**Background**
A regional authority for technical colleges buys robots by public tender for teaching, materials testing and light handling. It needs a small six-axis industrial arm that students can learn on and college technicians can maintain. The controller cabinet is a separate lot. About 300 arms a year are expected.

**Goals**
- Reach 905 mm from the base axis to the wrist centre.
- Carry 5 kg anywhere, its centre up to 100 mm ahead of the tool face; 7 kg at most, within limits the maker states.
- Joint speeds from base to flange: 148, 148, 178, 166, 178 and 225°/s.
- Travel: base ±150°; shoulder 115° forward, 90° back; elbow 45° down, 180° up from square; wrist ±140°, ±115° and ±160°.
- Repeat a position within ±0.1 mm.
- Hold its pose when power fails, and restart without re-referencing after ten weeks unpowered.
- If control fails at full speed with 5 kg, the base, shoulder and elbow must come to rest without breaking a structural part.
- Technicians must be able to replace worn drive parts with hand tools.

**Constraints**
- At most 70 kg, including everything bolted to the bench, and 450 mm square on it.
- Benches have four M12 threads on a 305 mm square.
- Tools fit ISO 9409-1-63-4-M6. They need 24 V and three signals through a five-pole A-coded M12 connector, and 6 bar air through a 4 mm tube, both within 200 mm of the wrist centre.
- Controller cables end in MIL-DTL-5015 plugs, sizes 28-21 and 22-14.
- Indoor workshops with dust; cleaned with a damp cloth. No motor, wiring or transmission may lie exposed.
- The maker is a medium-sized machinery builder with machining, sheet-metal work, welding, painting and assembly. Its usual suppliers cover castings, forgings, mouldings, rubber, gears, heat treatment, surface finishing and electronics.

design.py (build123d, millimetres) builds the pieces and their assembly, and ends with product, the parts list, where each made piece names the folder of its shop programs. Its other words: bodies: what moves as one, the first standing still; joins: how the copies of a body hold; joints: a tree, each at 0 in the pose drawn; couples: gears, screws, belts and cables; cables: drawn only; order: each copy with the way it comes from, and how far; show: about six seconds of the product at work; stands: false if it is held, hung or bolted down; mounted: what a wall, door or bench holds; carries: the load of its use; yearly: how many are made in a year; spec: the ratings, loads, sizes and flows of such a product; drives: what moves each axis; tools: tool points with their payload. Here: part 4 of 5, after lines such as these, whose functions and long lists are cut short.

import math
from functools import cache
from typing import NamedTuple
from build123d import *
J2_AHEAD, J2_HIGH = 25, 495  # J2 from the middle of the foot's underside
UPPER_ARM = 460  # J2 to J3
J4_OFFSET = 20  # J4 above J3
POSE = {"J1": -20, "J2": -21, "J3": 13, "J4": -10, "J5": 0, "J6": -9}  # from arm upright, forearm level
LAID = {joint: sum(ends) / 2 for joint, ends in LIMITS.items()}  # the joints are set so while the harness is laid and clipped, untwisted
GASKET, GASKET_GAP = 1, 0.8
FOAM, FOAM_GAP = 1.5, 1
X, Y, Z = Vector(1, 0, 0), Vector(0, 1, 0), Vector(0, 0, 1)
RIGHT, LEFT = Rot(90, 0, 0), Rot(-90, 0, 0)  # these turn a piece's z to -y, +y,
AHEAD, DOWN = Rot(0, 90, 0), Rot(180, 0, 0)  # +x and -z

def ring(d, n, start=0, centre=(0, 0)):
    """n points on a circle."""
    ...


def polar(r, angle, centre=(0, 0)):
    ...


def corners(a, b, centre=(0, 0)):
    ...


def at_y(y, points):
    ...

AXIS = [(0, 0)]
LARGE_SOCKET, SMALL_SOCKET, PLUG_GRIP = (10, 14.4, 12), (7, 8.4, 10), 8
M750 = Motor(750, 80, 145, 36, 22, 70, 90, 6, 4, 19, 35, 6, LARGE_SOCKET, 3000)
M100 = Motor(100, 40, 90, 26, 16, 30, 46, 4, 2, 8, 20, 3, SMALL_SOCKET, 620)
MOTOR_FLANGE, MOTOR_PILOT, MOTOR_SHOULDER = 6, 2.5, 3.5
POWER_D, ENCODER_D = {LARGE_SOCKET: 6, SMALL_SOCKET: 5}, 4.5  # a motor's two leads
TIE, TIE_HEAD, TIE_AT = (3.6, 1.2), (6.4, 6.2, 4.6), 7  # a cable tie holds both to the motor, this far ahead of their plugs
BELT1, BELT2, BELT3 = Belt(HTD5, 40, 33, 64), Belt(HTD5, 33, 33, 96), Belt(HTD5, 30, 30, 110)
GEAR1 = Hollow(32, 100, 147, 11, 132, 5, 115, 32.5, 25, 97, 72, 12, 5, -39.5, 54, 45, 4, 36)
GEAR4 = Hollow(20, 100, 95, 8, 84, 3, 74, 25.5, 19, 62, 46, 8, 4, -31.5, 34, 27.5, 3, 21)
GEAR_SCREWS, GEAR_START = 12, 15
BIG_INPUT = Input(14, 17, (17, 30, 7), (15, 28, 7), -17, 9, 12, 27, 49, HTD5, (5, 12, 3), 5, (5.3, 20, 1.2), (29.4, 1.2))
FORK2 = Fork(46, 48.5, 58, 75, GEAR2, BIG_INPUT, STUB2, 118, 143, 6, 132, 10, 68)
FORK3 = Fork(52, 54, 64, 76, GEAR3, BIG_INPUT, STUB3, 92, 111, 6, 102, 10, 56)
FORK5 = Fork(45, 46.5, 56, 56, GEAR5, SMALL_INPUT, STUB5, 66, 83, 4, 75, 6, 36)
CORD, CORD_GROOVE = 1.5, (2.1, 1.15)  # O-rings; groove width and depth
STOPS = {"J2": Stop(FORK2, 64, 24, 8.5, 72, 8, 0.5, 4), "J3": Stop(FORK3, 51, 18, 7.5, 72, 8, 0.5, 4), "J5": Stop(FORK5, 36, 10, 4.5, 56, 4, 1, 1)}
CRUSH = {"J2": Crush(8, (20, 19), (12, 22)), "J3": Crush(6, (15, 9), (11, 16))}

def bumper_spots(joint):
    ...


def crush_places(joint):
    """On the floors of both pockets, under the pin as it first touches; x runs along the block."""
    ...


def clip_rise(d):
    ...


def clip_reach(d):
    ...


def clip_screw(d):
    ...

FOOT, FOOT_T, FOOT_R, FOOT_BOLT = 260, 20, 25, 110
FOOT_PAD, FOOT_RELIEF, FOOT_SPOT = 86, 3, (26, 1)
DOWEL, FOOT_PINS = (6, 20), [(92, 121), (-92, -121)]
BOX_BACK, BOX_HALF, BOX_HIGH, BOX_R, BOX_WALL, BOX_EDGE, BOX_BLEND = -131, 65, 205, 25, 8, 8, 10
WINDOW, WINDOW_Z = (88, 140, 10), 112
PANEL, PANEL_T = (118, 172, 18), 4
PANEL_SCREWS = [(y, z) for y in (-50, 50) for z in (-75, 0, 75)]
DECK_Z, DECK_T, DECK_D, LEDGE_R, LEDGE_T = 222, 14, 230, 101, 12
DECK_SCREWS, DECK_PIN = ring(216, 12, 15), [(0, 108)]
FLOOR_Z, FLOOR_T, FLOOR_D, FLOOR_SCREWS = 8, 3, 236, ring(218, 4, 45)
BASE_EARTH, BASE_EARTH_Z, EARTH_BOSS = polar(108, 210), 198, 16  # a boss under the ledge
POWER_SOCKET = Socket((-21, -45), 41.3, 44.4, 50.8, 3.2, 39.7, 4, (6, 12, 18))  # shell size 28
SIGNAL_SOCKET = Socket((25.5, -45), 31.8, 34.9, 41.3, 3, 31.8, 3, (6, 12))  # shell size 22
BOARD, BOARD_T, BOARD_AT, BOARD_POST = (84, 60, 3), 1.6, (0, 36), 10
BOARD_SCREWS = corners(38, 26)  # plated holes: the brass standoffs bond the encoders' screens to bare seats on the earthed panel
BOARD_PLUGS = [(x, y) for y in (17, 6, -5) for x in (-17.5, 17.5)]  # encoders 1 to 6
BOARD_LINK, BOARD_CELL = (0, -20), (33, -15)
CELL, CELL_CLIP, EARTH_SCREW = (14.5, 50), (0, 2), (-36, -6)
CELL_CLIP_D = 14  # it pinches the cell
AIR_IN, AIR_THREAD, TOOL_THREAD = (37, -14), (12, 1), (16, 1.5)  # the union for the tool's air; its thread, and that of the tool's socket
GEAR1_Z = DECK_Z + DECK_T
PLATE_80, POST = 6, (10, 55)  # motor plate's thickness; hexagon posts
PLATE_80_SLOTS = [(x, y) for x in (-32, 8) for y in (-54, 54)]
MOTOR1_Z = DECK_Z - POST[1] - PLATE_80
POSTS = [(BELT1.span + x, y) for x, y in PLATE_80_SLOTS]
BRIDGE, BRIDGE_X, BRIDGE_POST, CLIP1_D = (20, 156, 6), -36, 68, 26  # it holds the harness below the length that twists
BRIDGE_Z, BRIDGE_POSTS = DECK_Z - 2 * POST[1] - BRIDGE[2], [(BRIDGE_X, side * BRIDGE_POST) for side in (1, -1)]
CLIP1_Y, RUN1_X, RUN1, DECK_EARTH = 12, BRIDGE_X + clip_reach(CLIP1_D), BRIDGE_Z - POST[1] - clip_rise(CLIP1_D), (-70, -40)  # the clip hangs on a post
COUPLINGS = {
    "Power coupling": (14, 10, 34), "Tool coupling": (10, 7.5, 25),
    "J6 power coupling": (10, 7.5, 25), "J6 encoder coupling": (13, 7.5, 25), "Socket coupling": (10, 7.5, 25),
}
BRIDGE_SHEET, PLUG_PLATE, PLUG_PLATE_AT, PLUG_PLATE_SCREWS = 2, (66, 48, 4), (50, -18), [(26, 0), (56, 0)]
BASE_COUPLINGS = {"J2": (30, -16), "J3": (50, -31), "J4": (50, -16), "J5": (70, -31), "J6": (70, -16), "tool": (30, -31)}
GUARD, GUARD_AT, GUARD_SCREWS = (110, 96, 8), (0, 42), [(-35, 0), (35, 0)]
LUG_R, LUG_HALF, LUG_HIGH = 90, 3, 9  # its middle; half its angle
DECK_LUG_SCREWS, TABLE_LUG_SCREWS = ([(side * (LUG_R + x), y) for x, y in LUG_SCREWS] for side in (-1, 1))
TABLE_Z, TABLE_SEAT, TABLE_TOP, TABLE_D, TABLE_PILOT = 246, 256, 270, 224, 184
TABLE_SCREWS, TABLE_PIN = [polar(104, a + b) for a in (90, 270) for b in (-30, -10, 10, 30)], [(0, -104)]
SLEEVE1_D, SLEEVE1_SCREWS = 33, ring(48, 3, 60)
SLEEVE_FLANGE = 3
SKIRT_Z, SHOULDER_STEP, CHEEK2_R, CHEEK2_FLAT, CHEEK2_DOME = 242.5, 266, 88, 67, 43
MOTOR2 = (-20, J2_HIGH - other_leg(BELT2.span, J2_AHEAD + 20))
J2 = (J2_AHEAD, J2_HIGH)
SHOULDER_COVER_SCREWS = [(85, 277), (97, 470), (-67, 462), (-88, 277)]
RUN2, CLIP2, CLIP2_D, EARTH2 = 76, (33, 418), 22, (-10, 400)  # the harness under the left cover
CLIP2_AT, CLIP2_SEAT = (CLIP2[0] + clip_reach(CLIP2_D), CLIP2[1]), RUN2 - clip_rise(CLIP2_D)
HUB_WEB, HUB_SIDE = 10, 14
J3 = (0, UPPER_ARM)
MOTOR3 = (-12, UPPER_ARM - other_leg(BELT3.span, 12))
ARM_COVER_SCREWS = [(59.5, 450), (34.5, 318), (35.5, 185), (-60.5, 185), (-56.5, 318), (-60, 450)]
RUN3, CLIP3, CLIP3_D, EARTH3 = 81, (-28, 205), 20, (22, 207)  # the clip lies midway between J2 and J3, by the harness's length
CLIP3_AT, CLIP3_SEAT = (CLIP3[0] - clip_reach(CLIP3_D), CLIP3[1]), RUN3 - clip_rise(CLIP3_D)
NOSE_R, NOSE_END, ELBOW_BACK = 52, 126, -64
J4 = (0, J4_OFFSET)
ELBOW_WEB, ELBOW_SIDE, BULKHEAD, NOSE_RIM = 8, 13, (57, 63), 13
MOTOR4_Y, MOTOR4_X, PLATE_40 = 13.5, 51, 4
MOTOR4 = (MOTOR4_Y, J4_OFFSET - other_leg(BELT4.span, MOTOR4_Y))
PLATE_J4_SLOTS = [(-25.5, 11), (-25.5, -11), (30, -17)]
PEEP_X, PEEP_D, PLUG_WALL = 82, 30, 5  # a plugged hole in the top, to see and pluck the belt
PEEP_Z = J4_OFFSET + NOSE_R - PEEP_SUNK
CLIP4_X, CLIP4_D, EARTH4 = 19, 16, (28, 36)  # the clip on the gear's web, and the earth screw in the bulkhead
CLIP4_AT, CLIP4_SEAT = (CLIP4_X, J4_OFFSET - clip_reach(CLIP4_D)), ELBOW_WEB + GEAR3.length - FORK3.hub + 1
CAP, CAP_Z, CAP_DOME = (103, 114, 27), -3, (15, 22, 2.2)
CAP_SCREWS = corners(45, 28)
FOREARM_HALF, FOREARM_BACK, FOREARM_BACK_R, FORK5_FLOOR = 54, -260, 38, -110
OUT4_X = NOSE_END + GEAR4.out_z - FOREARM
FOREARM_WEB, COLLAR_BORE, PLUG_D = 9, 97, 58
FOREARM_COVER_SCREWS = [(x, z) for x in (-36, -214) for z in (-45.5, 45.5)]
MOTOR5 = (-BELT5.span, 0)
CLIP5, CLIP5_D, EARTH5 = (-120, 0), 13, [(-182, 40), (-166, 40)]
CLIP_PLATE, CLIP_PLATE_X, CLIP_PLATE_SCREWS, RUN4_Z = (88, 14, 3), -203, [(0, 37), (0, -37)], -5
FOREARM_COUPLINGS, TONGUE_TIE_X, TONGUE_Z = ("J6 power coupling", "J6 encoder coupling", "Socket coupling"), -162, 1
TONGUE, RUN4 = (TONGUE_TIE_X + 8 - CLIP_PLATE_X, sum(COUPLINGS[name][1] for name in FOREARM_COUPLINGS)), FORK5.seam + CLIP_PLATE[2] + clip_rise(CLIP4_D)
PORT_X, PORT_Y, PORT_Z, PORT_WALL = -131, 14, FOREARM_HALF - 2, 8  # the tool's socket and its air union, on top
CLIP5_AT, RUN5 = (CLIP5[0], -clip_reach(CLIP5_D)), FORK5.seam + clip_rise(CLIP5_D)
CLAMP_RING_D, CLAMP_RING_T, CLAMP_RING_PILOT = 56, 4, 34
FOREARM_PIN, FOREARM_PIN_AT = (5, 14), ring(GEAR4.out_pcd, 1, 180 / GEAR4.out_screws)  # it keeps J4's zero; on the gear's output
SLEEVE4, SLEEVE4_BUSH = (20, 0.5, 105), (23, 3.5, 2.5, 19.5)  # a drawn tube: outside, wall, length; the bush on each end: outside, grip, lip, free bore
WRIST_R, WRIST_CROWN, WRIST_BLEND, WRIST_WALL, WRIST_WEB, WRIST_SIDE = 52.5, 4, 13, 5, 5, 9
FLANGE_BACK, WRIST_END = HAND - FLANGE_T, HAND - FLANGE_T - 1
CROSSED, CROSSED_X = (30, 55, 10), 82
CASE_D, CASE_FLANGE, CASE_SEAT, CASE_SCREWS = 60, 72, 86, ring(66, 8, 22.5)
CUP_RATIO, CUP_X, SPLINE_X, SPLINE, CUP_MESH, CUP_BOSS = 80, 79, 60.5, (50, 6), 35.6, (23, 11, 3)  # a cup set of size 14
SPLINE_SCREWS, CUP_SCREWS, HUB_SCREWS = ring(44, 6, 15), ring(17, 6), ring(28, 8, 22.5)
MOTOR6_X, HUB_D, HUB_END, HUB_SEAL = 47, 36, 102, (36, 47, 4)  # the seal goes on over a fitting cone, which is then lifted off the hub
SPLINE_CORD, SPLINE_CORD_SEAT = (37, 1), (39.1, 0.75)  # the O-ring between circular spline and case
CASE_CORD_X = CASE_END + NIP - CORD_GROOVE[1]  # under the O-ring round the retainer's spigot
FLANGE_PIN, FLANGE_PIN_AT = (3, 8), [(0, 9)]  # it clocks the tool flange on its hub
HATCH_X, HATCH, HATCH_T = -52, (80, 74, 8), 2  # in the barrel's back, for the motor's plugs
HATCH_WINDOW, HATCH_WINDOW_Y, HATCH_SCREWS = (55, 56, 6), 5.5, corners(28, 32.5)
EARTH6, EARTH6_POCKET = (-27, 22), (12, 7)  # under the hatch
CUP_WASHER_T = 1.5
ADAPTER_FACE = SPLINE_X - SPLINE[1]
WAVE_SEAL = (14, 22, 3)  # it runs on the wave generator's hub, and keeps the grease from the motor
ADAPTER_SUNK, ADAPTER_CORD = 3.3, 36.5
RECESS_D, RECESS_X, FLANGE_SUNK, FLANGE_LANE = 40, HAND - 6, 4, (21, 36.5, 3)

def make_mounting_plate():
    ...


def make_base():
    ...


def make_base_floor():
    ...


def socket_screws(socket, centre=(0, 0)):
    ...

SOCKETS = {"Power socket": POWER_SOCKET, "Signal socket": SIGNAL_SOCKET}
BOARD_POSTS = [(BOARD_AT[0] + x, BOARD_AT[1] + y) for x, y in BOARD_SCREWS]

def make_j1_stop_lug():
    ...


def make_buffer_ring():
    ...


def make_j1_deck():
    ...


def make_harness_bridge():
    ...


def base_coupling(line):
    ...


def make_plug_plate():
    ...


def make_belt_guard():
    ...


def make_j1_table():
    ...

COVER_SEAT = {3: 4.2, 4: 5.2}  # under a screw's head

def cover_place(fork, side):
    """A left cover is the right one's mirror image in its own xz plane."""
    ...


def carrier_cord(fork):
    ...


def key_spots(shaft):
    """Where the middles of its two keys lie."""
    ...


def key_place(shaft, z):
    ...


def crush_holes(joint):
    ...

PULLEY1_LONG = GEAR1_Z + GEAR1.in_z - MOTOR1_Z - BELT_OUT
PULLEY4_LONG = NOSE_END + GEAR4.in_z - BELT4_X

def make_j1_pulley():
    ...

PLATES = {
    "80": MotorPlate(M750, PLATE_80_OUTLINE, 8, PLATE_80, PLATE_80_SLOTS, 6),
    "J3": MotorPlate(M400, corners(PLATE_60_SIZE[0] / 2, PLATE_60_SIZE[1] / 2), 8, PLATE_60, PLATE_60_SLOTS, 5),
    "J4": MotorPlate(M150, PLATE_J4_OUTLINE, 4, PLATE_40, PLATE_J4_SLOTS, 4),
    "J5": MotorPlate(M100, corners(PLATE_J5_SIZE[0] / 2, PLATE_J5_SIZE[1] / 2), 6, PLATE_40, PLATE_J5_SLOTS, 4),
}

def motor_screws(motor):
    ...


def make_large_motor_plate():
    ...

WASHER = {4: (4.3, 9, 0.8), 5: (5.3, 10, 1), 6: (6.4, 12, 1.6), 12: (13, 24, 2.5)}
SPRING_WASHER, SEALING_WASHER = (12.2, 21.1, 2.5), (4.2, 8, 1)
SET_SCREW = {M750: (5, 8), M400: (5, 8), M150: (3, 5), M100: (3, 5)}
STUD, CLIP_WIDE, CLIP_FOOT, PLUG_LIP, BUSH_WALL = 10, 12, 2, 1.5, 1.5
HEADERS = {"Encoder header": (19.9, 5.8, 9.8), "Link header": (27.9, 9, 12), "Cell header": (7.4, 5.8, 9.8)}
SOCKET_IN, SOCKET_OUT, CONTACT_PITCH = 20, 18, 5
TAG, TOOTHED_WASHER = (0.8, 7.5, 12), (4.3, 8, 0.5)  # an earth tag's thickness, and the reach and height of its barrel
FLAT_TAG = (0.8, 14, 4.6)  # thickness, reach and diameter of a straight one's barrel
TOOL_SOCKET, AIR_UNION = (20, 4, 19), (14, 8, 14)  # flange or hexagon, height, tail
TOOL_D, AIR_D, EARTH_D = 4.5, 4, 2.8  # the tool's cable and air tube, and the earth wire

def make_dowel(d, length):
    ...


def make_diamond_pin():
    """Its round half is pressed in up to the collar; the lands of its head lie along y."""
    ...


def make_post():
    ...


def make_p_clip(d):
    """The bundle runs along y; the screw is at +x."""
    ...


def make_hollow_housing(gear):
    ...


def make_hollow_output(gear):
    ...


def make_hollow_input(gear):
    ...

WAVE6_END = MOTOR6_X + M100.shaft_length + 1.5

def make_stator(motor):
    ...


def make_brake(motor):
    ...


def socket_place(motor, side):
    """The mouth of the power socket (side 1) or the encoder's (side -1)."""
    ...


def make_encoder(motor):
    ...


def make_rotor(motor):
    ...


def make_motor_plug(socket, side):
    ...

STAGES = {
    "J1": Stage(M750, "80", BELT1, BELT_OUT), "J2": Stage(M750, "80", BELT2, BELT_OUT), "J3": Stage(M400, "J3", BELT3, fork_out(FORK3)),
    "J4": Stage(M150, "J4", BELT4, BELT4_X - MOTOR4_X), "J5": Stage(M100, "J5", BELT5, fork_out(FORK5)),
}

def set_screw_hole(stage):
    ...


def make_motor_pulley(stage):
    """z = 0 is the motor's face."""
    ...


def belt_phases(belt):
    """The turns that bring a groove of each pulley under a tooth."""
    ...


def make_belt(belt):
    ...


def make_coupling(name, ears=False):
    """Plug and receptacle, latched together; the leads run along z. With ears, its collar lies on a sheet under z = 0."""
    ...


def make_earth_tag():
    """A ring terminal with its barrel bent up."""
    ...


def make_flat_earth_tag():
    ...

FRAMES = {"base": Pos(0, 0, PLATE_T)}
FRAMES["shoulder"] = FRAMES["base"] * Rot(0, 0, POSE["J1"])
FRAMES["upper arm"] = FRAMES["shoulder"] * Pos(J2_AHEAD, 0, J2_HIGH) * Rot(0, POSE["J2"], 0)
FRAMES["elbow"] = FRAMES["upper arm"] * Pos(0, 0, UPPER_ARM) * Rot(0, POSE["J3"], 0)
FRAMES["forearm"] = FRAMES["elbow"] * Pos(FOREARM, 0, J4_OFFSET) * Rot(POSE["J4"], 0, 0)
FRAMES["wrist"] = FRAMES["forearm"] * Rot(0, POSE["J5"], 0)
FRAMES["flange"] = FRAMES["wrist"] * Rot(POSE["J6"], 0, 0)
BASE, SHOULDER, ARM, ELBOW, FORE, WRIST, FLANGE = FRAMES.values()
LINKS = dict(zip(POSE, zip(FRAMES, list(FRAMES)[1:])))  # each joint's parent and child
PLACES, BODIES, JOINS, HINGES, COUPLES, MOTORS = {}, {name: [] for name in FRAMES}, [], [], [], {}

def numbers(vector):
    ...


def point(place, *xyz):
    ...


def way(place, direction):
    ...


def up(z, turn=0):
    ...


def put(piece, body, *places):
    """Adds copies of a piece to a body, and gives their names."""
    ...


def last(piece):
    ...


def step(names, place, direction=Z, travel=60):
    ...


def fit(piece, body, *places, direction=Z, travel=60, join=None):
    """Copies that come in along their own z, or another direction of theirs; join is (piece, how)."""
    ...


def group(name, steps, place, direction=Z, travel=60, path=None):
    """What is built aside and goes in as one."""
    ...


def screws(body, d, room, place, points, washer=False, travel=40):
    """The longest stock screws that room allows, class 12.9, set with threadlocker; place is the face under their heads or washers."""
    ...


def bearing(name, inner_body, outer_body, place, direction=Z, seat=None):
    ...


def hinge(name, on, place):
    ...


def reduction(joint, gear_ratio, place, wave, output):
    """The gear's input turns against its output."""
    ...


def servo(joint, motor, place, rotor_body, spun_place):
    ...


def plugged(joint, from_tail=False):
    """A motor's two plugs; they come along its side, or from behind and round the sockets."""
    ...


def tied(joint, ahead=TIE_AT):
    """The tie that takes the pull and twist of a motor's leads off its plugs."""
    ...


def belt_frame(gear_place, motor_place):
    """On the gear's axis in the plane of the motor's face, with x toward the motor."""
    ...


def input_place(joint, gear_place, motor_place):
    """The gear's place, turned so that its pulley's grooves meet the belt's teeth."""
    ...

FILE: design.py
def motor_unit(joint, gear_place, place, turn=0):
    """Motor, plate and pulley, built aside."""
    stage, body, rotor = STAGES[joint], LINKS[joint][0], f"{joint} rotor"
    motor, plate, hole, here = stage.motor, PLATES[stage.plate], set_screw_hole(stage), place * up(0, turn)
    spun_place = belt_frame(gear_place, place) * Pos(stage.belt.span, 0) * up(0, belt_phases(stage.belt)[1])
    hinge(rotor, body, place)
    return [
        *servo(joint, motor, here, rotor, spun_place),
        *plugged(joint),
        *fit("Large motor plate" if motor is M750 else f"{joint} motor plate", body, place),
        *screws(body, motor.screw, MOTOR_FLANGE + plate.thick, here * up(-MOTOR_FLANGE) * DOWN * up(0, 90), motor_screws(motor), travel=motor.length),
        *fit(f"{motor.watts} W motor pulley", rotor, spun_place),
        *fit("Set screw M%dx%d" % SET_SCREW[motor], rotor, spun_place * Pos(hole.at[0]) * LEFT),
    ]


def belt_on(joint, gear_place, place):
    stage = STAGES[joint]
    belt = put(f"{joint} belt", LINKS[joint][0], belt_frame(gear_place, place) * up(stage.out + (stage.belt.tooth.face - stage.belt.tooth.width) / 2))
    COUPLES.append({
        "follows": f"{joint} rotor", "drive": f"{joint} input", "between": [last(f"{stage.motor.watts} W motor pulley"), f"{joint} pulley-1"],
        "belt": belt[0]
    })
    return [{"put": belt, "in_place": "wound"}]  # an endless belt, slipped on slack and then tensioned by the motor plate's slots


def hollow_unit(joint, gear, place, spun_place, long):
    """A closed gear with its pulley, built aside."""
    (parent, child), driven = LINKS[joint], f"{joint} input"
    turned_place = place * up(0, POSE[joint])
    names = put(f"{joint} gear housing", parent, place) + put(f"{joint} gear output", child, turned_place) + put(
        f"{joint} gear input shaft", driven, spun_place
    )
    reduction(joint, gear.ratio, place, f"{joint} gear input shaft", f"{joint} gear output")
    pulley = spun_place * up(gear.in_z) * DOWN
    return step(names, place) + fit(f"{joint} pulley", driven, pulley) + screws(
        driven, gear.in_screw, long + 2 * gear.in_screw, pulley * up(long), ring(gear.in_pcd, 6)
    )


def hub_parts(joint, fork, link, web):
    """O-ring, gear, bearing and the lane's two stops go into the link that turns before it enters its fork."""
    (parent, child), gear, stub = LINKS[joint], fork.gear, fork.stub
    frame = FRAMES[child]
    hat = frame * RIGHT * up(fork.hub - gear.length)
    steps = fit(f"O-ring {gear.cord}", child, hat * up(-CORD_GROOVE[1] / 2))
    names = put(f"{joint} gear flexspline", child, hat) + put(f"{joint} gear outer ring", child, hat) + put(
        f"{joint} gear circular spline", parent, hat * up(0, POSE[joint])
    )
    steps += step(names, hat) + screws(child, gear.screw, gear.ring + web, hat * up(gear.ring), ring(gear.pcd, GEAR_SCREWS, GEAR_START))
    steps += bearing(f"Bearing {stub.number}", parent, child, frame * LEFT * up(fork.seat - stub.reach - stub.bearing[2]), seat=link)
    if joint not in CRUSH:
        seats = [frame * LEFT * Pos(x, -z, fork.hub - STOPS[joint].depth) for x, z in bumper_spots(joint)]
        return steps + fit("Small bumper", child, *seats, join=(link, "press"))
    for place in crush_places(joint):
        steps += fit(f"{joint} crush block", child, frame * place) + screws(child, 3, CRUSH[joint].thick + 2, frame * place * Pos(crush_holes(joint)["screw"].at[0]), AXIS)
    return steps


def fork_drive(joint, fork, cheeks, centre, motor_at, turn):
    """Carrier, pulley, stub, stop, motor and belt of J2, J3 or J5; the driven side is tightened first."""
    parent, driven, gear, shaft, stub = LINKS[joint][0], f"{joint} input", fork.gear, fork.input, fork.stub
    frame, big, thick = FRAMES[parent], shaft is BIG_INPUT, fork.seat - fork.cheek
    face, motor = frame * RIGHT * Pos(*centre, fork.hub), frame * RIGHT * Pos(*motor_at, fork.seat) * up(0, turn)
    spun_place, left, plate = input_place(joint, face, motor), frame * Pos(centre[0], 0, centre[1]) * LEFT, PLATES[STAGES[joint].plate]
    spindle, key, washer = ("Input shaft", "Key 5x5x12", "Penny washer M5") if big else ("J5 input shaft", "Key 2x2x8", "Penny washer M3")
    carrier_name, balls = f"{joint} carrier", "Bearing 6902" if big else "Bearing 698"

    def end_screw(place):
        return fit(washer, driven, place) + screws(driven, shaft.screw, 2 * shaft.screw + 2 * big, place * up(shaft.washer[2]), AXIS)

    def key_in(k):
        place = spun_place * key_place(shaft, key_spots(shaft)[k])
        JOINS.append([*put(key, driven, place), last(spindle), "press"])
        return [{"put": [last(key)], "path": [numbers(way(place, Z * (shaft.key[2] + 0.3))), numbers(way(spun_place, Z * (60 if k else -60)))]}]

    ports = ring(fork.ports, 2, 90)
    cartridge = fit(carrier_name, parent, face) + fit("Sealing washer", parent, *[face * Pos(x, y, fork.floor) for x, y in ports])
    cartridge += screws(parent, 4, 6, face * up(fork.floor + SEALING_WASHER[2]), ports)
    cartridge += bearing(balls, driven, parent, face * up(shaft.inner), seat=carrier_name)
    cartridge += fit(spindle, driven, spun_place, direction=-Z, travel=90)
    if shaft.spacer:
        between = face * up(shaft.inner + shaft.bearing[2])
        cartridge += fit("Inner spacer", driven, between) + fit("Outer spacer", parent, between)
    cartridge += bearing(balls, driven, parent, face * up(shaft.outer - shaft.bearing[2]), seat=carrier_name)
    # The seal follows the shaft, back first and before the keys: the collar's cone opens its lip, in plain sight.
    cartridge += fit("Seal %dx%dx%d" % shaft.seal, parent, face * up(shaft.seal[2]) * DOWN, join=(carrier_name, "press"))
    cartridge += key_in(0) + key_in(1) + fit(f"Circlip {shaft.bearing[1]}", parent, face * up(shaft.outer + 0.05), join=(carrier_name, "snap"))
    cartridge += fit(f"{joint} gear wave generator", driven, spun_place, direction=-Z) + end_screw(spun_place * up(shaft.wave) * DOWN)
    cartridge += fit(f"{joint} pulley", driven, spun_place) + end_screw(spun_place * up(shaft.end))
    cartridge += fit(f"O-ring {carrier_cord(fork)}", parent, face * up(CORD_GROOVE[1] / 2), direction=-Z)
    reduction(joint, gear.ratio, face, f"{joint} gear wave generator", f"{joint} gear flexspline")
    steps = group(f"{joint} cartridge", cartridge, face, travel=90)
    steps += screws(parent, gear.screw, fork.floor + 2 * gear.screw, face * up(fork.floor), ring(gear.spline_pcd, GEAR_SCREWS))
    steps += screws(parent, gear.screw, fork.flange + thick, face * up(fork.seat - fork.hub + fork.flange), ring(fork.pcd, GEAR_SCREWS, GEAR_START))
    steps += fit(stub.name, parent, left * up(fork.seat))
    steps += screws(parent, stub.screw, stub.flange + thick, left * up(fork.seat + stub.flange), ring(stub.pcd, stub.screws))
    steps += fit(f"Cable bush {stub.bore}", parent, left * up(fork.seat + stub.flange), join=(stub.name, "snap"))
    # No anvil fits behind the cheek: the stop pin is degreased, and slides in to its head on medium-strength anaerobic retaining compound.
    steps += fit(f"{joint} stop pin", parent, left * Pos(0, -STOPS[joint].r, STOPS[joint].seat), join=(cheeks, "glue"))
    steps += group(f"{joint} motor", motor_unit(joint, face, motor), motor, travel=STAGES[joint].motor.length + 60)
    steps += belt_on(joint, face, motor) + screws(parent, plate.screw, plate.thick + thick, motor * up(plate.thick), plate.slots, True)
    return steps + tied(joint)


def clipped(body, d, place, thread=8, direction=Z, travel=60):
    """A clip for the harness; place is on its seat, under the bundle."""
    steps = fit(f"P-clip {d}", body, place, direction=direction, travel=travel)
    return steps + screws(body, clip_screw(d), CLIP_FOOT + thread, place * up(CLIP_FOOT), [(clip_reach(d), 0)], travel=travel)


def earthed(name, thread, travel=60):
    """An earth tag on a screw of its own; the toothed washer bites into the bare seat."""
    (body, tag, place), under = EARTHS[name], TOOTHED_WASHER[2] + TAG[0]
    steps = fit("Toothed washer", body, place, travel=travel) + fit(tag, body, place * up(TOOTHED_WASHER[2]), travel=travel)
    return steps + screws(body, 4, under + thread, place * up(under), AXIS, True, travel)


def closed(body, gasket_name, gasket_place, cover, place, screw, points, seat):
    """A cover on its gasket."""
    steps = step(put(gasket_name, body, gasket_place), place) + fit(cover, body, place)
    return steps + screws(body, screw, seat + GASKET_GAP + 1.8 * screw, place * up(seat), points)


def covered(body, fork, name, points, screw, handed=True):
    """Both covers of a fork; the left gasket is the right one turned over."""
    steps, squeeze = [], (GASKET - GASKET_GAP) / 2
    for side, hand in ((-1, "Right"), (1, "Left")):
        sheet = FRAMES[body] * RIGHT * up(fork.seam - squeeze if side < 0 else squeeze - fork.seam - GASKET)
        cover = f"{hand} {name.lower()} cover" if handed else f"{name} cover"
        steps += closed(
            body, f"{name} gasket", sheet, cover, FRAMES[body] * cover_place(fork, side), screw, [(x, -side * z) for x, z in points],
            COVER_SEAT[screw]
        )
    return steps


PANEL_AT = BASE * Plane((BOX_BACK - GASKET_GAP, 0, WINDOW_Z), x_dir=Y, z_dir=X).location
BOARD_ON = PANEL_AT * Pos(*BOARD_AT, BOARD_POST)
CELL_AT = PANEL_AT * Pos(CELL_CLIP[0], CELL_CLIP[1] - clip_reach(CELL_CLIP_D))
EARTHS = {  # body, tag, seat
    "panel": ("base", "Earth tag", PANEL_AT * Pos(EARTH_SCREW)),
    "deck": ("base", "Earth tag", BASE * Pos(*DECK_EARTH, DECK_Z) * DOWN * up(0, 180)),
    "base": ("base", "Earth tag", BASE * Pos(*BASE_EARTH, BASE_EARTH_Z) * DOWN * up(0, -30)),
    "shoulder": ("shoulder", "Flat earth tag", SHOULDER * Pos(*at_y(CLIP2_SEAT, [EARTH2])) * LEFT * up(0, 90)),
    "upper arm": ("upper arm", "Flat earth tag", ARM * Pos(*at_y(CLIP3_SEAT, [EARTH3])) * LEFT * up(0, -90)),
    "elbow": ("elbow", "Earth tag", ELBOW * Plane((BULKHEAD[0], *EARTH4), x_dir=-Y, z_dir=-X).location),
    "forearm": ("forearm", "Flat earth tag", FORE * Pos(at_y(FORK5.seam, EARTH5)[0]) * LEFT * up(0, 180)),
    "forearm front": ("forearm", "Flat earth tag", FORE * Pos(at_y(FORK5.seam, EARTH5)[1]) * LEFT * up(0, 90)),
    "wrist": ("wrist", "Flat earth tag", WRIST * Plane((HATCH_X + EARTH6_POCKET[1], *EARTH6), x_dir=-Z, z_dir=-X).location),
}
PORTS = {"Tool socket": FORE * Pos(PORT_X, PORT_Y, PORT_Z), "Air union": FORE * Pos(PORT_X, -PORT_Y, PORT_Z)}
AIR_IN_AT = PANEL_AT * Pos(*AIR_IN, -PANEL_T) * DOWN
PLUG_PLATE_ON = BASE * Plane((BRIDGE_X + BRIDGE[0] / 2, 0, BRIDGE_Z + BRIDGE[2] / 2), x_dir=Y, z_dir=X).location
BASE_PLUGS = {line: PLUG_PLATE_ON * Pos(*spot, BRIDGE_SHEET) for line, spot in BASE_COUPLINGS.items()}
CLIP_PLATE_ON = FORE * Pos(CLIP_PLATE_X, FORK5.seam, 0) * LEFT
TONGUE_ON = FORE * Plane((TONGUE_TIE_X, FORK5.seam + CLIP_PLATE[2], TONGUE_Z), x_dir=Y, z_dir=X).location
FOREARM_PLUGS = {name: TONGUE_ON * Pos(COUPLINGS[name][0] / 2, (k - 1) * COUPLINGS[name][1]) for k, name in enumerate(FOREARM_COUPLINGS)}
TOWARD_GASKET = up(-(GASKET + GASKET_GAP) / 2)


def base_steps():
    floor = BASE * up(FLOOR_Z) * DOWN
    foot = fit("Base", "base", BASE) + earthed("base", 7, BASE_EARTH_Z)
    foot += fit("Base floor", "base", floor) + screws("base", 4, 10, floor * up(FLOOR_T), FLOOR_SCREWS)
    foot += fit("Dowel", "base", BASE * Pos(*DECK_PIN[0], DECK_Z - DOWEL[1] / 2), join=("Base", "press"))
    bolts = [BASE * Pos(x, y, FOOT_T - FOOT_SPOT[1]) for x, y in corners(FOOT_BOLT, FOOT_BOLT)]
    steps = fit("Mounting plate", "base", Pos())
    for name, (x, y) in zip(("Diamond pin", "Dowel"), FOOT_PINS):
        steps += fit(name, "base", BASE * Pos(x, y) * up(-DOWEL[1] / 2, math.degrees(math.atan2(y, x))), join=("Mounting plate", "press"))
    steps += group("foot", foot, BASE)
    steps += fit("Washer M12", "base", *bolts) + fit("Spring washer M12", "base", *[b * up(WASHER[12][2]) for b in bolts])
    return steps + fit("Screw M12x40", "base", *[b * up(WASHER[12][2] + SPRING_WASHER[2]) for b in bolts])


def j1_steps():
    gear, motor, top = BASE * up(GEAR1_Z), BASE * Pos(BELT1.span, 0, MOTOR1_Z), BASE * up(DECK_Z + DECK_T)
    deck = fit("J1 deck", "base", BASE * up(DECK_Z)) + group(
        "J1 gear", hollow_unit("J1", GEAR1, gear, input_place("J1", gear, motor), PULLEY1_LONG), gear, travel=80
    )
    deck += screws("base", GEAR1.screw, GEAR1.flange + 10, gear * up(GEAR1.flange), ring(GEAR1.pcd, GEAR_SCREWS, GEAR_START))
    stop, bridge = top * up(0, 180) * Pos(LUG_R, 0), BASE * Pos(BRIDGE_X, 0, BRIDGE_Z)
    hanger, guard = bridge * Pos(0, CLIP1_Y, -POST[1]), PLUG_PLATE_ON * up(-BRIDGE[0]) * Rot(0, 180, 0)
    deck += fit("J1 stop lug", "base", stop) + screws("base", 6, DECK_T, BASE * up(DECK_Z) * DOWN, DECK_LUG_SCREWS, True)
    deck += fit("Buffer ring", "base", stop, join=("J1 stop lug", "press"))  # the table keeps it there
    for level, points in ((1, POSTS + BRIDGE_POSTS), (2, BRIDGE_POSTS)):
        deck += fit("Post", "base", *[BASE * Pos(x, y, DECK_Z - level * POST[1]) for x, y in points], direction=-Z)
    deck += earthed("deck", 6)
    deck += group("J1 motor", motor_unit("J1", gear, motor), motor, -Z) + belt_on("J1", gear, motor)
    deck += screws("base", 6, PLATE_80 + STUD, motor * DOWN, PLATE_80_SLOTS, True, M750.length)
    deck += fit("Harness bridge", "base", bridge, direction=-Z) + screws("base", 6, BRIDGE[2] + STUD, bridge * DOWN, [(0, BRIDGE_POST), (0, -BRIDGE_POST)])
    deck += fit("Post", "base", hanger, direction=-Z) + clipped("base", CLIP1_D, hanger * Pos(clip_reach(CLIP1_D), 0) * DOWN * up(0, 180), STUD) + tied("J1")
    plugs = fit("Plug plate", "base", PLUG_PLATE_ON)
    for line, place in BASE_PLUGS.items():
        plugs += fit(base_coupling(line), "base", place, join=("Plug plate", "snap"))
    deck += group("plugs", plugs, PLUG_PLATE_ON, -Y, 120) + screws("base", 3, 8, PLUG_PLATE_ON * up(BRIDGE_SHEET), PLUG_PLATE_SCREWS, travel=20)
    deck += fit("Belt guard", "base", guard) + screws("base", 3, 8, guard * up(BRIDGE_SHEET), GUARD_SCREWS)
    steps = group("deck", deck, BASE, path=[(0, 0, 24), (-20, 0, 0), (0, 0, 220)]) + screws("base", 6, DECK_T + LEDGE_T, top, DECK_SCREWS)
    table = fit("J1 table", "shoulder", SHOULDER) + fit("J1 stop lug", "shoulder", SHOULDER * Pos(LUG_R, 0, TABLE_Z) * DOWN)
    table += screws("shoulder", 6, TABLE_TOP - TABLE_Z, SHOULDER * up(TABLE_TOP), TABLE_LUG_SCREWS, True)
    table += fit("Dowel", "shoulder", SHOULDER * Pos(*TABLE_PIN[0], TABLE_Z), join=("J1 table", "press"))
    steps += group("table", table, SHOULDER) + screws(
        "shoulder", GEAR1.out_screw, 18, SHOULDER * up(TABLE_TOP), ring(GEAR1.out_pcd, GEAR1.out_screws, GEAR_START)
    )
    steps += fit("J1 sleeve", "shoulder", SHOULDER * up(TABLE_TOP), travel=120) + screws(
        "shoulder", 3, 10, SHOULDER * up(TABLE_TOP + SLEEVE_FLANGE), SLEEVE1_SCREWS
    )
    return steps + fit("Shoulder", "shoulder", SHOULDER) + screws("shoulder", 6, SHOULDER_STEP - TABLE_Z, SHOULDER * up(SHOULDER_STEP), TABLE_SCREWS)


def j2_steps():
    steps = group("upper arm", fit("Upper arm", "upper arm", ARM) + hub_parts("J2", FORK2, "Upper arm", HUB_WEB), ARM, travel=200)
    steps += fork_drive("J2", FORK2, "Shoulder", J2, MOTOR2, 90) + earthed("shoulder", 7)
    return steps + clipped("shoulder", CLIP2_D, SHOULDER * Pos(CLIP2[0], CLIP2_SEAT, CLIP2[1]) * LEFT)


def j3_and_j4_steps():
    gear = ELBOW * Pos(NOSE_END, *J4) * AHEAD
    motor = ELBOW * Plane((MOTOR4_X, *MOTOR4), x_dir=Z, z_dir=X).location
    elbow = fit("Elbow housing", "elbow", ELBOW) + hub_parts("J3", FORK3, "Elbow housing", ELBOW_WEB)
    # The belt is hung on the motor's pulley through the open nose, and the gear's pulley, which has no flange, slides into it.
    elbow += earthed("elbow", 6, 130) + group("J4 motor", motor_unit("J4", gear, motor, 180), motor, path=[(0, 0, -28), (13, 0, 0), (0, 0, -130)])
    elbow += screws("elbow", 4, 12, motor * DOWN, [(x, -y) for x, y in PLATE_J4_SLOTS], True, 130) + belt_on("J4", gear, motor)
    elbow += group("J4 gear", hollow_unit("J4", GEAR4, gear, input_place("J4", gear, motor), PULLEY4_LONG), gear, travel=80)
    elbow += screws("elbow", GEAR4.screw, GEAR4.flange + 6, gear * up(GEAR4.flange), ring(GEAR4.pcd, GEAR_SCREWS, GEAR_START))
    elbow += fit("Belt plug", "elbow", ELBOW * Pos(PEEP_X, 0, PEEP_Z), join=("Elbow housing", "snap"))
    elbow += clipped("elbow", CLIP4_D, ELBOW * Pos(CLIP4_X, CLIP4_SEAT, J4_OFFSET) * LEFT * up(0, 90), direction=Y, travel=100) + tied("J4")
    steps = group("elbow", elbow, ARM, travel=180) + fork_drive("J3", FORK3, "Upper arm", J3, MOTOR3, 90) + earthed("upper arm", 7)
    steps += clipped("upper arm", CLIP3_D, ARM * Pos(CLIP3[0], CLIP3_SEAT, CLIP3[1]) * LEFT * up(0, 180))
    web = FORE * AHEAD * up(OUT4_X + FOREARM_WEB)
    steps += fit("Forearm dowel", "forearm", web * Pos(*FOREARM_PIN_AT[0], -FOREARM_WEB - FOREARM_PIN[1] / 2), join=("J4 gear output", "press"))
    mouth = web * up(CLAMP_RING_T + SLEEVE4_BUSH[1])  # the front bush stops on the ring, and so sets the tube's depth
    tube = fit("J4 sleeve", "forearm", mouth) + fit("Sleeve bush", "forearm", mouth * DOWN, direction=-Z, join=("J4 sleeve", "press"))
    liner = fit("J4 clamp ring", "forearm", web) + group("J4 tube", tube, web, travel=120)
    JOINS.append([last("J4 sleeve"), last("J4 clamp ring"), "glue"])  # with epoxy, in a jig that holds the tube square to the ring
    steps += fit("Forearm", "forearm", FORE, direction=X) + group("J4 sleeve", liner, web, travel=280)
    steps += screws("forearm", GEAR4.out_screw, CLAMP_RING_T + FOREARM_WEB + 7, web * up(CLAMP_RING_T), ring(GEAR4.out_pcd, GEAR4.out_screws), travel=180)
    JOINS.append([*put("Sleeve bush", "forearm", mouth * up(-SLEEVE4[2])), last("J4 sleeve"), "press"])
    steps += [{"put": [last("Sleeve bush")], "path": [numbers(way(ELBOW, move)) for move in ((-4, 0, 0), (-14, 24, 0), (-120, 0, 0))]}]
    steps += [entry for name, place in PORTS.items() for entry in fit(name, "forearm", place)]
    return steps + fit("Blanking plug", "forearm", FORE * AHEAD * up(FORK5_FLOOR), join=("Forearm", "snap"))


def j6_steps():
    """The cartridge of gear, bearing and motor, which goes into the wrist from the front."""
    case, out = WRIST * AHEAD * up(0, -90), FLANGE * AHEAD
    steps = fit("J6 gear case", "wrist", case) + bearing("J6 bearing", "flange", "wrist", case * up(CROSSED_X), seat="J6 gear case")
    hub = fit("J6 hub", "flange", out, join=("J6 bearing inner ring", "press"))
    hub += fit("Flange dowel", "flange", out * Pos(*FLANGE_PIN_AT[0], HUB_END - FLANGE_PIN[1] / 2), join=("J6 hub", "press"))
    steps += group("J6 hub", hub, out)
    steps += fit("J6 clamp disc", "flange", out, direction=-Z) + fit("J6 gear flexspline", "flange", out, direction=-Z)
    washer = out * up(CUP_X - CUP_BOSS[2]) * DOWN
    steps += fit("J6 cup washer", "flange", washer) + screws("flange", 4, 18, washer * up(CUP_WASHER_T), CUP_SCREWS)
    steps += fit("O-ring %dx%d" % SPLINE_CORD, "wrist", case * up(SPLINE_X + SPLINE_CORD_SEAT[1] / 2), direction=-Z)
    steps += fit("J6 gear circular spline", "wrist", case, direction=-Z) + fit("J6 gear wave generator", "J6 input", case, direction=-Z)
    reduction("J6", CUP_RATIO, case * up(SPLINE_X), "J6 gear wave generator", "J6 gear flexspline")
    adapter = fit("J6 motor adapter", "wrist", case) + fit(f"O-ring {ADAPTER_CORD}", "wrist", case * up(ADAPTER_FACE - CORD_GROOVE[1] / 2))
    adapter += fit("Seal %dx%dx%d" % WAVE_SEAL, "wrist", case * up(ADAPTER_FACE - WAVE_SEAL[2]), join=("J6 motor adapter", "press"))
    steps += group("J6 adapter", adapter, case, -Z) + screws("wrist", 3, 16, case * up(MOTOR6_X + ADAPTER_SUNK) * DOWN, [(x, -y) for x, y in SPLINE_SCREWS])
    motor = case * up(MOTOR6_X)
    steps += group("J6 motor", servo("J6", M100, motor, "J6 input", motor), motor, -Z)
    steps += screws("wrist", M100.screw, 12, motor * up(-MOTOR_FLANGE) * DOWN * up(0, 90), motor_screws(M100), travel=M100.length)
    steps = group("J6 cartridge", steps + screws("J6 input", 3, 8, case * up(WAVE6_END), AXIS), case, travel=160)
    steps += fit("Hub plug", "flange", out * up(HUB_END - 1)) + fit(f"O-ring {CROSSED[1]}", "wrist", case * up(CASE_CORD_X + CORD_GROOVE[1] / 2))
    retainer = fit("J6 retainer", "wrist", case) + fit(
        "Seal %dx%dx%d" % HUB_SEAL, "wrist", case * up(WRIST_END) * DOWN, direction=-Z, join=("J6 retainer", "press")
    )
    steps += group("J6 retainer", retainer, case) + screws("wrist", 3, 18, case * up(WRIST_END), CASE_SCREWS)
    return steps + fit("Tool flange", "flange", out) + screws("flange", 4, 10, out * up(RECESS_X - FLANGE_SUNK), HUB_SCREWS)


def j5_steps():
    """The J6 leads come in through the stub, and are plugged and tied through the hatch. It is worked on with the wrist turned down."""
    wrist = fit("Wrist body", "wrist", WRIST) + hub_parts("J5", FORK5, "Wrist body", WRIST_WEB) + j6_steps()
    hatch = WRIST * Plane((HATCH_X - GASKET_GAP, 0, 0), x_dir=-Y, z_dir=-X).location
    wrist += earthed("wrist", 6) + plugged("J6", True) + tied("J6", 2 * TIE_AT)
    wrist += closed("wrist", "Hatch gasket", hatch * TOWARD_GASKET, "Wrist hatch", hatch, 3, HATCH_SCREWS, HATCH_T)
    steps = group("wrist", wrist, FORE, X, 130) + fork_drive("J5", FORK5, "Forearm", (0, 0), MOTOR5, 0) + earthed("forearm", 7) + earthed("forearm front", 7)
    steps += fit("Clip plate", "forearm", CLIP_PLATE_ON) + screws("forearm", 4, 12, CLIP_PLATE_ON * up(CLIP_PLATE[2]), CLIP_PLATE_SCREWS)
    steps += clipped("forearm", CLIP4_D, CLIP_PLATE_ON * Pos(0, -RUN4_Z) * up(CLIP_PLATE[2], -90), 6)
    steps += [entry for name, place in FOREARM_PLUGS.items() for entry in fit(name, "forearm", place, direction=X)]
    tie = put("Cable tie 25", "forearm", TONGUE_ON)
    JOINS.extend([*tie, last(name), "tie"] for name in ("Clip plate", *FOREARM_PLUGS))
    steps += [{"put": tie, "in_place": "tied"}]
    return steps + clipped("forearm", CLIP5_D, FORE * Pos(CLIP5[0], FORK5.seam, CLIP5[1]) * LEFT * up(0, 90))

def panel_steps():
    outside, top = PANEL_AT * up(-PANEL_T) * DOWN, BOARD_ON * up(BOARD_T)
    panel = fit("Connector panel", "base", PANEL_AT)
    for name, socket in SOCKETS.items():
        place = outside * Pos(socket.at[0], -socket.at[1])
        panel += fit(name, "base", place) + screws(
            "base", socket.screw, socket.thick + PANEL_T, place * up(socket.thick), socket_screws(socket), socket is POWER_SOCKET
        )
    panel += fit("Standoff", "base", *[PANEL_AT * Pos(p) for p in BOARD_POSTS]) + screws("base", 3, 8, outside, [(x, -y) for x, y in BOARD_POSTS])
    cell = fit(f"P-clip {CELL_CLIP_D}", "base", CELL_AT * up(0, 90)) + fit(
        "Backup cell", "base", CELL_AT * up(clip_rise(CELL_CLIP_D)) * AHEAD * up(-CELL[1] / 2), join=(f"P-clip {CELL_CLIP_D}", "clamp")
    )
    panel += group("cell", cell, PANEL_AT) + screws("base", 4, CLIP_FOOT + PANEL_T, PANEL_AT * up(CLIP_FOOT), [CELL_CLIP])
    panel += earthed("panel", PANEL_T) + fit("Air union", "base", AIR_IN_AT)
    board = fit("Junction board", "base", BOARD_ON)
    for name, spots in zip(HEADERS, (BOARD_PLUGS, [BOARD_LINK], [BOARD_CELL])):
        board += fit(name, "base", *[top * Pos(p) for p in spots], join=("Junction board", "solder"))
    panel += group("board", board, PANEL_AT) + screws("base", 3, 6, top, BOARD_SCREWS)
    steps = step(put("Panel gasket", "base", PANEL_AT * DOWN * TOWARD_GASKET), outside) + group("panel", panel, outside)
    return steps + screws("base", 4, 12, outside, PANEL_SCREWS)


def cover_steps():
    cap = ELBOW * Plane((ELBOW_BACK - GASKET_GAP, 0, CAP_Z), x_dir=-Y, z_dir=-X).location
    step_face, stuck = SHOULDER * up(SHOULDER_STEP), ("Shoulder", "glue")
    steps = fit("Shoulder strip", "shoulder", step_face, travel=5, join=stuck) + fit(
        "Shoulder strip", "shoulder", step_face * up(FOAM) * DOWN, direction=-Z, travel=5, join=stuck
    )
    steps += covered("shoulder", FORK2, "Shoulder", SHOULDER_COVER_SCREWS, 4) + covered("upper arm", FORK3, "Arm", ARM_COVER_SCREWS, 4)
    steps += covered("forearm", FORK5, "Forearm", FOREARM_COVER_SCREWS, 3, False)
    return steps + closed("elbow", "Cap gasket", cap * TOWARD_GASKET, "Elbow cap", cap, 3, CAP_SCREWS, COVER_SEAT[3])


# The harness is fed through and clipped as the links are joined, before the panel is closed; the order has only its plugs and clips
ORDER = base_steps() + j1_steps() + j2_steps() + j3_and_j4_steps() + j5_steps() + panel_steps() + cover_steps()


# ================================================================ the harness
# Its corners from the base to the forearm. It crosses each joint on the axis, and hooks round J3 and coils in the forearm to gain length.
# Every line that twists, earth and air too, lies between two holds: a clip on each link, or the tie on a motor ahead of its plugs.
# A wrap of silicone tape fills each clip. Between the clips the lines lie loose and greased, with no sleeve round them. The tape is left out
HARNESS = {
    "slack": ("base", (-40, 92, 150)), "slack top": ("base", (30, 94, 140)), "slack foot": ("base", (RUN1_X, 104, RUN1)),
    "plugs": ("base", (RUN1_X, 50, RUN1)), "under J1": ("base", (RUN1_X, -52, RUN1)), "J1": ("base", (0, 0, 160)),
    "over J1": ("shoulder", (0, 0, 287.5)), "past the motor": ("shoulder", (58, 18, 305)), "left cheek": ("shoulder", (CLIP2[0] + 5, RUN2, 340)),
    "to shoulder": ("shoulder", (CLIP2[0], RUN2, EARTH2[1])), "from shoulder": ("shoulder", (CLIP2[0], RUN2, 438)), "J2": ("shoulder", (J2_AHEAD, RUN2, J2_HIGH)),
    "hub": ("upper arm", (0, 19, 0)), "neck": ("upper arm", (-14, 19, 137)), "to upper arm": ("upper arm", (CLIP3[0], RUN3, 182)),
    "from upper arm": ("upper arm", (CLIP3[0], RUN3, 230)), "bow": ("upper arm", (12, RUN3 + 6, 330)), "J3 hook": ("upper arm", (-44, RUN3, 401)),
    "behind J3": ("upper arm", (-44, RUN3 + 1, UPPER_ARM - 3)), "J3": ("upper arm", (2, RUN3 + 3, UPPER_ARM)),
    "stub": ("elbow", (0, 46, 0)), "web": ("elbow", (-18, *J4)), "from elbow": ("elbow", (36, *J4)),
    "sleeve": ("forearm", (-246, 0, 0)), "coil left": ("forearm", (-208, 37, -20)), "coil top": ("forearm", (-206, 37, 37)),
    "coil right": ("forearm", (-214, -37, 37)), "coil bottom": ("forearm", (-224, -37, -36)), "window": ("forearm", (-230, 24, -33)),
    "cover": ("forearm", (-232, RUN4, RUN4_Z)), "from forearm": ("forearm", (-192, RUN4, RUN4_Z)),
}
TWISTING = {  # from corner to corner, and whether the harness runs with the joint's axis or against it
    "J1": ("under J1", "to shoulder", 1), "J2": ("from shoulder", "to upper arm", -1), "J3": ("from upper arm", "web", -1), "J4": ("from elbow", "cover", 1),
}
WRIST_HARNESS = {  # from the forearm's plugs, in a wave to J5
    "to clip": ("forearm", (-130, RUN5, 0)), "from clip": ("forearm", (-96, RUN5, 0)), "wave": ("forearm", (-96, RUN5, 36)),
    "crest": ("forearm", (-28, RUN5, 36)), "trough": ("forearm", (-72, RUN5, -35)), "under J5": ("forearm", (0, RUN5 + 3, -39)),
    "J5": ("forearm", (0, RUN5 + 8, 1)), "stub": ("wrist", (0, 29, 0)),
}
PANEL_LOOP = {  # the slack of the power socket's leads. With the slack of the others, it lets the panel come out 120 mm for a new cell
    "socket": ("base", (BOX_BACK - GASKET_GAP + SOCKET_IN, POWER_SOCKET.at[0], WINDOW_Z + POWER_SOCKET.at[1])),
    "turn": ("base", (-86, POWER_SOCKET.at[0], WINDOW_Z + POWER_SOCKET.at[1])), "wall": ("base", (-60, -80, 38)), "far end": ("base", (15, -95, 32)),
    "over it": ("base", (15, -95, 86)), "back": ("base", (-69, -80, 86)), "plugs": ("base", (-69, -10, 86)),
}
BRANCHES = {  # the last corner shared with a bundle; the own corners of the power (1) or encoder lead (-1); their straight runs into the plugs
    "J1": ("over it", lambda s: [(8, -25, 84)] if s > 0 else [(-75, -68, 122), (23, -98, 112)], (38, 46)),
    "J2": ("over J1", lambda s: [(86 + 3 * s, 9 + 7 * s, 305), (86 + 3 * s, -36 - 3 * s, 294)], (96, 90)),
    "J3": ("neck", lambda s: [], (34, 34)),
    "J4": ("J3", lambda s: [], (42, 50)),
    "J5": ("from forearm", lambda s: [(-150 - 3 * s, 68 - 3 * s, -24), (-150 - 3 * s, -30 - 3 * s, -38 - 3 * s), (-190, -30 - 3 * s, -38 - 3 * s)], (43, 37)),
    "J6": ("stub", lambda s: [(-9, 29, -38.5 * s), (28, 25, -37 * s)], (49, 49)),
}
LANES = {  # each motor's power and encoder lead in the harness's section
    "J2": ((-3, 9.4), (8.2, 6.7)), "J3": ((2.9, 7.4), (7.3, -4.8)), "J4": ((-6.4, 3.8), (-7.1, -3.1)), "J5": ((-1.4, 4.1), (-3.7, -0.1)),
    "J6": ((4.6, 2.2), (0.8, -0.7)),
}
EARTH_LANES, TOOL_LANE, AIR_LANE = ((6.4, -1.3), (4.1, -3)), (1.2, -5.2), (-3, -4.3)
LOOP_LANES = {
    "J1": (7, 3.5), "J2": (7, -3.5), "J3": (0, 3.5), "J4": (0, -3.5), "J5": (-7, 3.5), "J6": (-7, -3.5), "deck": (3.5, -8), "base": (-3.5, -8),
}
WRIST_LANES, WRIST_EARTH_LANE = ((-2.5, 0), (2.4, 0)), (0.2, 3.6)
BEND, BUNDLE_BEND, WRIST_BEND = 3.2, 22, 17  # a cable's least radius, in diameters; the radii of the bundles' middle lines


def on_link(body, points):
    """Corners of a route: the body, the place, and the radius if it is more than the cable's least."""
    return [(body, point(FRAMES[body], *p), 0) for p in points]


def twists():
    """How far the harness has turned, since it was laid, on the way to each corner."""
    names, spots, out = list(HARNESS), [point(FRAMES[body], *p) for body, p in HARNESS.values()], {}
    for joint, (start, end, sense) in TWISTING.items():
        runs = {names[k + 1]: (spots[k + 1] - spots[k]).length for k in range(names.index(start), names.index(end))}
        out.update({name: sense * (POSE[joint] - LAID[joint]) * run / sum(runs.values()) for name, run in runs.items()})
    return out


def in_lane(lane, start, end, bundle=HARNESS, bend=BUNDLE_BEND):
    """The corners of one cable that keeps its lane along a bundle."""
    spots, turns = [point(FRAMES[body], *p) for body, p in bundle.values()], twists() if bundle is HARNESS else {}
    runs = [(b - a).normalized() for a, b in zip(spots, spots[1:])]
    level = way(FRAMES[next(iter(bundle.values()))[0]], Z).cross(runs[0]).normalized()
    aside, out = level * lane[0] + runs[0].cross(level) * lane[1], []
    for (name, (body, _)), spot, before, after in zip(bundle.items(), spots, runs[:1] + runs, runs + runs[-1:]):
        aside, mitre, inward = aside.rotate(Axis((0, 0, 0), before), turns.get(name, 0)), before + after, after - before * after.dot(before)
        radius = bend - aside.dot(inward) / max(inward.length, 1e-6)
        out.append((body, spot + aside - before * aside.dot(mitre) / before.dot(mitre), 0 if name in (start, end) else radius))
        aside -= mitre * 2 * aside.dot(mitre) / mitre.dot(mitre)
    return out[list(bundle).index(start):list(bundle).index(end) + 1]


def cable(d, finish, route):
    """A cable that rounds each corner of its route."""
    spots = [p for _, p, _ in route]
    runs = [(b - a).normalized() for a, b in zip(spots, spots[1:])]
    through = [[route[0][0], numbers(spots[0]), numbers(runs[0])]]
    for (body, spot, radius), before, after in zip(route[1:], runs, runs[1:]):
        reach = max(max(radius, BEND * d) * math.tan(math.radians(before.get_angle(after)) / 2), 1)
        through += [[body, numbers(spot - before * reach), numbers(before)], [body, numbers(spot + after * reach), numbers(after)]]
    return {"d": d, "finish": finish, "through": through + [[route[-1][0], numbers(spots[-1]), numbers(runs[-1])]]}


def lead_out(body, place, run):
    return [(body, place.position, 0), (body, point(place, 0, 0, run), 0)]


def header_top(name, spot):
    return BOARD_ON * Pos(*spot, BOARD_T + HEADERS[name][2])


def socket_back(socket, spot=(0, 0)):
    return PANEL_AT * Pos(*socket.at, SOCKET_IN) * Pos(spot)


def from_coupling(body, name, place, side, run):
    """Out of an in-line plug's end toward the tool (side 1) or toward the panel."""
    return lead_out(body, place * Rot(90 - 90 * side, 0, 0) * up(COUPLINGS[name][2] / 2), run)


def to_base_plug(line):
    return from_coupling("base", base_coupling(line), BASE_PLUGS[line], -1, 10 + BASE_COUPLINGS[line][0] / 3)[::-1]


def from_base_plug(line, lane, end):
    """Down into the harness, each at its own distance from the clip. The tool's cable crosses over it, to a lane on the far side."""
    (y, z), ((body, spot, _), *rest) = BASE_COUPLINGS[line], in_lane(lane, "plugs", end)
    start = from_coupling(body, base_coupling(line), BASE_PLUGS[line], 1, 42 + z / 2)
    turn, aside = start[1][1], 28 + z / 2
    if line == "tool":
        return start + [(body, turn + Vector(0, 24, -24), 0), (body, spot + Vector(-24, 30, 14), 0), (body, spot - Y * 14, 0), *rest]
    return start + [(body, turn + Vector(0, aside, -34), 0), (body, spot + Y * (y + aside - 49), 0), *rest]


def to_forearm_plug(name):
    return from_coupling("forearm", name, FOREARM_PLUGS[name], -1, 6.5)[::-1]


def motor_cables():
    """The power leads of J2 to J6 part in the base, and both of J6 again in the forearm."""
    for k, (joint, (shared, own, runs)) in enumerate(BRANCHES.items()):
        (motor, place), body, (y, z) = MOTORS[joint][:2], LINKS[joint][0], BOARD_PLUGS[-1 - k]
        end, past_header = "from forearm" if joint == "J6" else shared, 15 if y > 0 else 22
        power = in_lane(LOOP_LANES[joint], "socket", shared if joint == "J1" else "plugs", PANEL_LOOP)
        encoder = lead_out("base", header_top("Encoder header", (y, z)), past_header)
        if joint != "J1":
            yield cable(POWER_D[motor.socket], "orange plastic", power + to_base_plug(joint))
            power = from_base_plug(joint, LANES[joint][0], end)
            encoder += lead_out("base", header_top("Encoder header", (WINDOW[0] / 2, z)), past_header)[1:] + in_lane(LANES[joint][1], "slack", end)
        for side, d, finish, route in zip((1, -1), (POWER_D[motor.socket], ENCODER_D), ("orange plastic", "green plastic"), (power, encoder)):
            if joint == "J6":
                name = FOREARM_COUPLINGS[side < 0]
                yield cable(d, finish, route + to_forearm_plug(name))
                route = from_coupling("forearm", name, FOREARM_PLUGS[name], 1, 5) + in_lane(WRIST_LANES[side < 0], "to clip", shared, WRIST_HARNESS, WRIST_BEND)
            yield cable(d, finish, route + on_link(body, own(side)) + lead_out(body, place * socket_place(motor, side) * up(PLUG_GRIP), runs[side < 0])[::-1])


def tool_lines():
    """The tool's cable parts in the base and in the forearm; its air tube pulls out of both unions."""
    slack = on_link("base", [(-88, 31, 14), (-88, -15, 14), (-57, -15, 14), (-57, 30, 14)])
    yield cable(TOOL_D, "black plastic", lead_out("base", socket_back(SIGNAL_SOCKET, (6, -4)), 18) + slack + to_base_plug("tool"))
    yield cable(TOOL_D, "black plastic", from_base_plug("tool", TOOL_LANE, "from forearm") + to_forearm_plug("Socket coupling"))
    socket, union = (place * up(-tail) * DOWN for place, tail in zip(PORTS.values(), (TOOL_SOCKET[2], AIR_UNION[2])))
    yield cable(TOOL_D, "black plastic", from_coupling("forearm", "Socket coupling", FOREARM_PLUGS["Socket coupling"], 1, 15) + lead_out("forearm", socket, 24)[::-1])
    air = lead_out("base", AIR_IN_AT * up(-AIR_UNION[2]) * DOWN, 20) + on_link("base", [(-80, 70, 132)]) + in_lane(AIR_LANE, "slack", "from forearm")
    yield cable(AIR_D, "blue plastic", air + on_link("forearm", [(-137, 73, -17)]) + lead_out("forearm", union, 53)[::-1])


def from_tag(name, run):
    body, tag, place = EARTHS[name]
    if tag == "Earth tag":
        return lead_out(body, place * Pos(0, -TAG[1], TOOTHED_WASHER[2] + TAG[2]), run)
    return lead_out(body, place * Pos(0, -FLAT_TAG[1], TOOTHED_WASHER[2] + FLAT_TAG[2] / 2) * RIGHT, run)


def earth_wires():
    """One to each tag in the base, and one across each joint from J1 to J5. A wire passes a link's clip before it reaches the tag, and the next passes it again."""
    def wire(*parts):
        return cable(EARTH_D, "green plastic", sum(parts, []))

    yield wire(from_tag("panel", 19), lead_out("base", socket_back(POWER_SOCKET, polar(16, 150)), 11)[::-1])
    for name, run in (("deck", 70), ("base", 60)):
        yield wire(in_lane(LOOP_LANES[name], "socket", "back", PANEL_LOOP), from_tag(name, run)[::-1])
    outer, inner = EARTH_LANES
    shoulder, arm, elbow = from_tag("shoulder", 10), from_tag("upper arm", 10), from_tag("elbow", 10)
    yield wire(
        from_tag("panel", 19), on_link("base", [(-96, 30, 114), (-70, 88, 128)]), in_lane(outer, "slack", "from shoulder"),
        on_link("shoulder", [(14, 66, 438)]), shoulder[::-1]
    )
    yield wire(shoulder, in_lane(inner, "to shoulder", "from upper arm"), on_link("upper arm", [(-2, 72, 230)]), arm[::-1])
    (_, spot, _), *over_j3 = in_lane(outer, "to upper arm", "from elbow")
    yield wire(arm, on_link("upper arm", [(-2, 72, 187)]), [("upper arm", spot + way(ARM, Z * 3), 0)], over_j3, elbow[::-1])
    (_, spot, _), *over_j4 = in_lane(inner, "web", "from forearm")
    yield wire(elbow, on_link("elbow", [(2, 24, 36)]), [("elbow", spot + way(ELBOW, X * 22), 0)], over_j4, from_tag("forearm", 8)[::-1])
    to_tie = on_link("wrist", [(-8, 33, 28), (18, 34, 28), (18, 30, 0), (3, 24.5, 0), (-9.5, 24.5, 0), (-19, 30, 0)])
    yield wire(
        from_tag("forearm front", 10), on_link("forearm", [(-142, 68, 22), (-140, 69, 6)]),
        in_lane(WRIST_EARTH_LANE, "to clip", "stub", WRIST_HARNESS, WRIST_BEND), to_tie, from_tag("wrist", 43)[::-1]
    )


def panel_cables():
    yield cable(6.5, "grey plastic", lead_out("base", header_top("Link header", BOARD_LINK), 26) + lead_out("base", socket_back(SIGNAL_SOCKET), 30)[::-1])
    for side, finish in ((1, "red plastic"), (-1, "black plastic")):
        pole = CELL_AT * Pos(side * CELL[1] / 2, 0, clip_rise(CELL_CLIP_D)) * Rot(0, side * 90, 0)
        over = ("base", point(pole, -side * 24, 0, 6), 0)
        yield cable(
            1.4, finish,
            lead_out("base", pole, 6) + [over] + lead_out("base", header_top("Cell header", (BOARD_CELL[0] + side * 1.25, BOARD_CELL[1])), 12)[::-1]
        )


def copies(name, piece):
    return [place * piece for place in PLACES[name]]


if __name__ == "__main__":
    assembly = Compound(children=[
        PLACES["Base"][0] * make_base(),  # Base-1
        PLACES["Base floor"][0] * make_base_floor(),  # Base floor-1
        *copies("Dowel", make_dowel(*DOWEL)),  # Dowel
        PLACES["Diamond pin"][0] * make_diamond_pin(),  # Diamond pin-1
        PLACES["Mounting plate"][0] * make_mounting_plate(),  # Mounting plate-1
        PLACES["J1 deck"][0] * make_j1_deck(),  # J1 deck-1
        PLACES["J1 gear housing"][0] * make_hollow_housing(GEAR1),  # J1 gear housing-1
        PLACES["J1 gear output"][0] * make_hollow_output(GEAR1),  # J1 gear output-1
        PLACES["J1 gear input shaft"][0] * make_hollow_input(GEAR1),  # J1 gear input shaft-1
        PLACES["J1 pulley"][0] * make_j1_pulley(),  # J1 pulley-1
        *copies("J1 stop lug", make_j1_stop_lug()),  # J1 stop lug
        PLACES["Buffer ring"][0] * make_buffer_ring(),  # Buffer ring-1
        *copies("Post", make_post()),  # Post
        *copies("Earth tag", make_earth_tag()),  # Earth tag
        *copies("Flat earth tag", make_flat_earth_tag()),  # Flat earth tag
        *copies("750 W motor stator", make_stator(M750)),  # 750 W motor stator
        *copies("750 W motor brake", make_brake(M750)),  # 750 W motor brake
        *copies("750 W motor encoder", make_encoder(M750)),  # 750 W motor encoder
        *copies("750 W motor rotor", make_rotor(M750)),  # 750 W motor rotor
        *copies("Large power plug", make_motor_plug(LARGE_SOCKET, 1)),  # Large power plug
        *copies("Large encoder plug", make_motor_plug(LARGE_SOCKET, -1)),  # Large encoder plug
        *copies("Large motor plate", make_large_motor_plate()),  # Large motor plate
        *copies("750 W motor pulley", make_motor_pulley(STAGES["J1"])),  # 750 W motor pulley
        PLACES["J1 belt"][0] * make_belt(BELT1),  # J1 belt-1
        PLACES["Harness bridge"][0] * make_harness_bridge(),  # Harness bridge-1
        PLACES["Plug plate"][0] * make_plug_plate(),  # Plug plate-1
        *copies("Power coupling", make_coupling("Power coupling", True)),  # Power coupling
        PLACES["Tool coupling"][0] * make_coupling("Tool coupling", True),  # Tool coupling-1
        PLACES["Belt guard"][0] * make_belt_guard(),  # Belt guard-1
        PLACES["P-clip 26"][0] * make_p_clip(CLIP1_D),  # P-clip 26-1
        PLACES["J1 table"][0] * make_j1_table(),  # J1 table-1
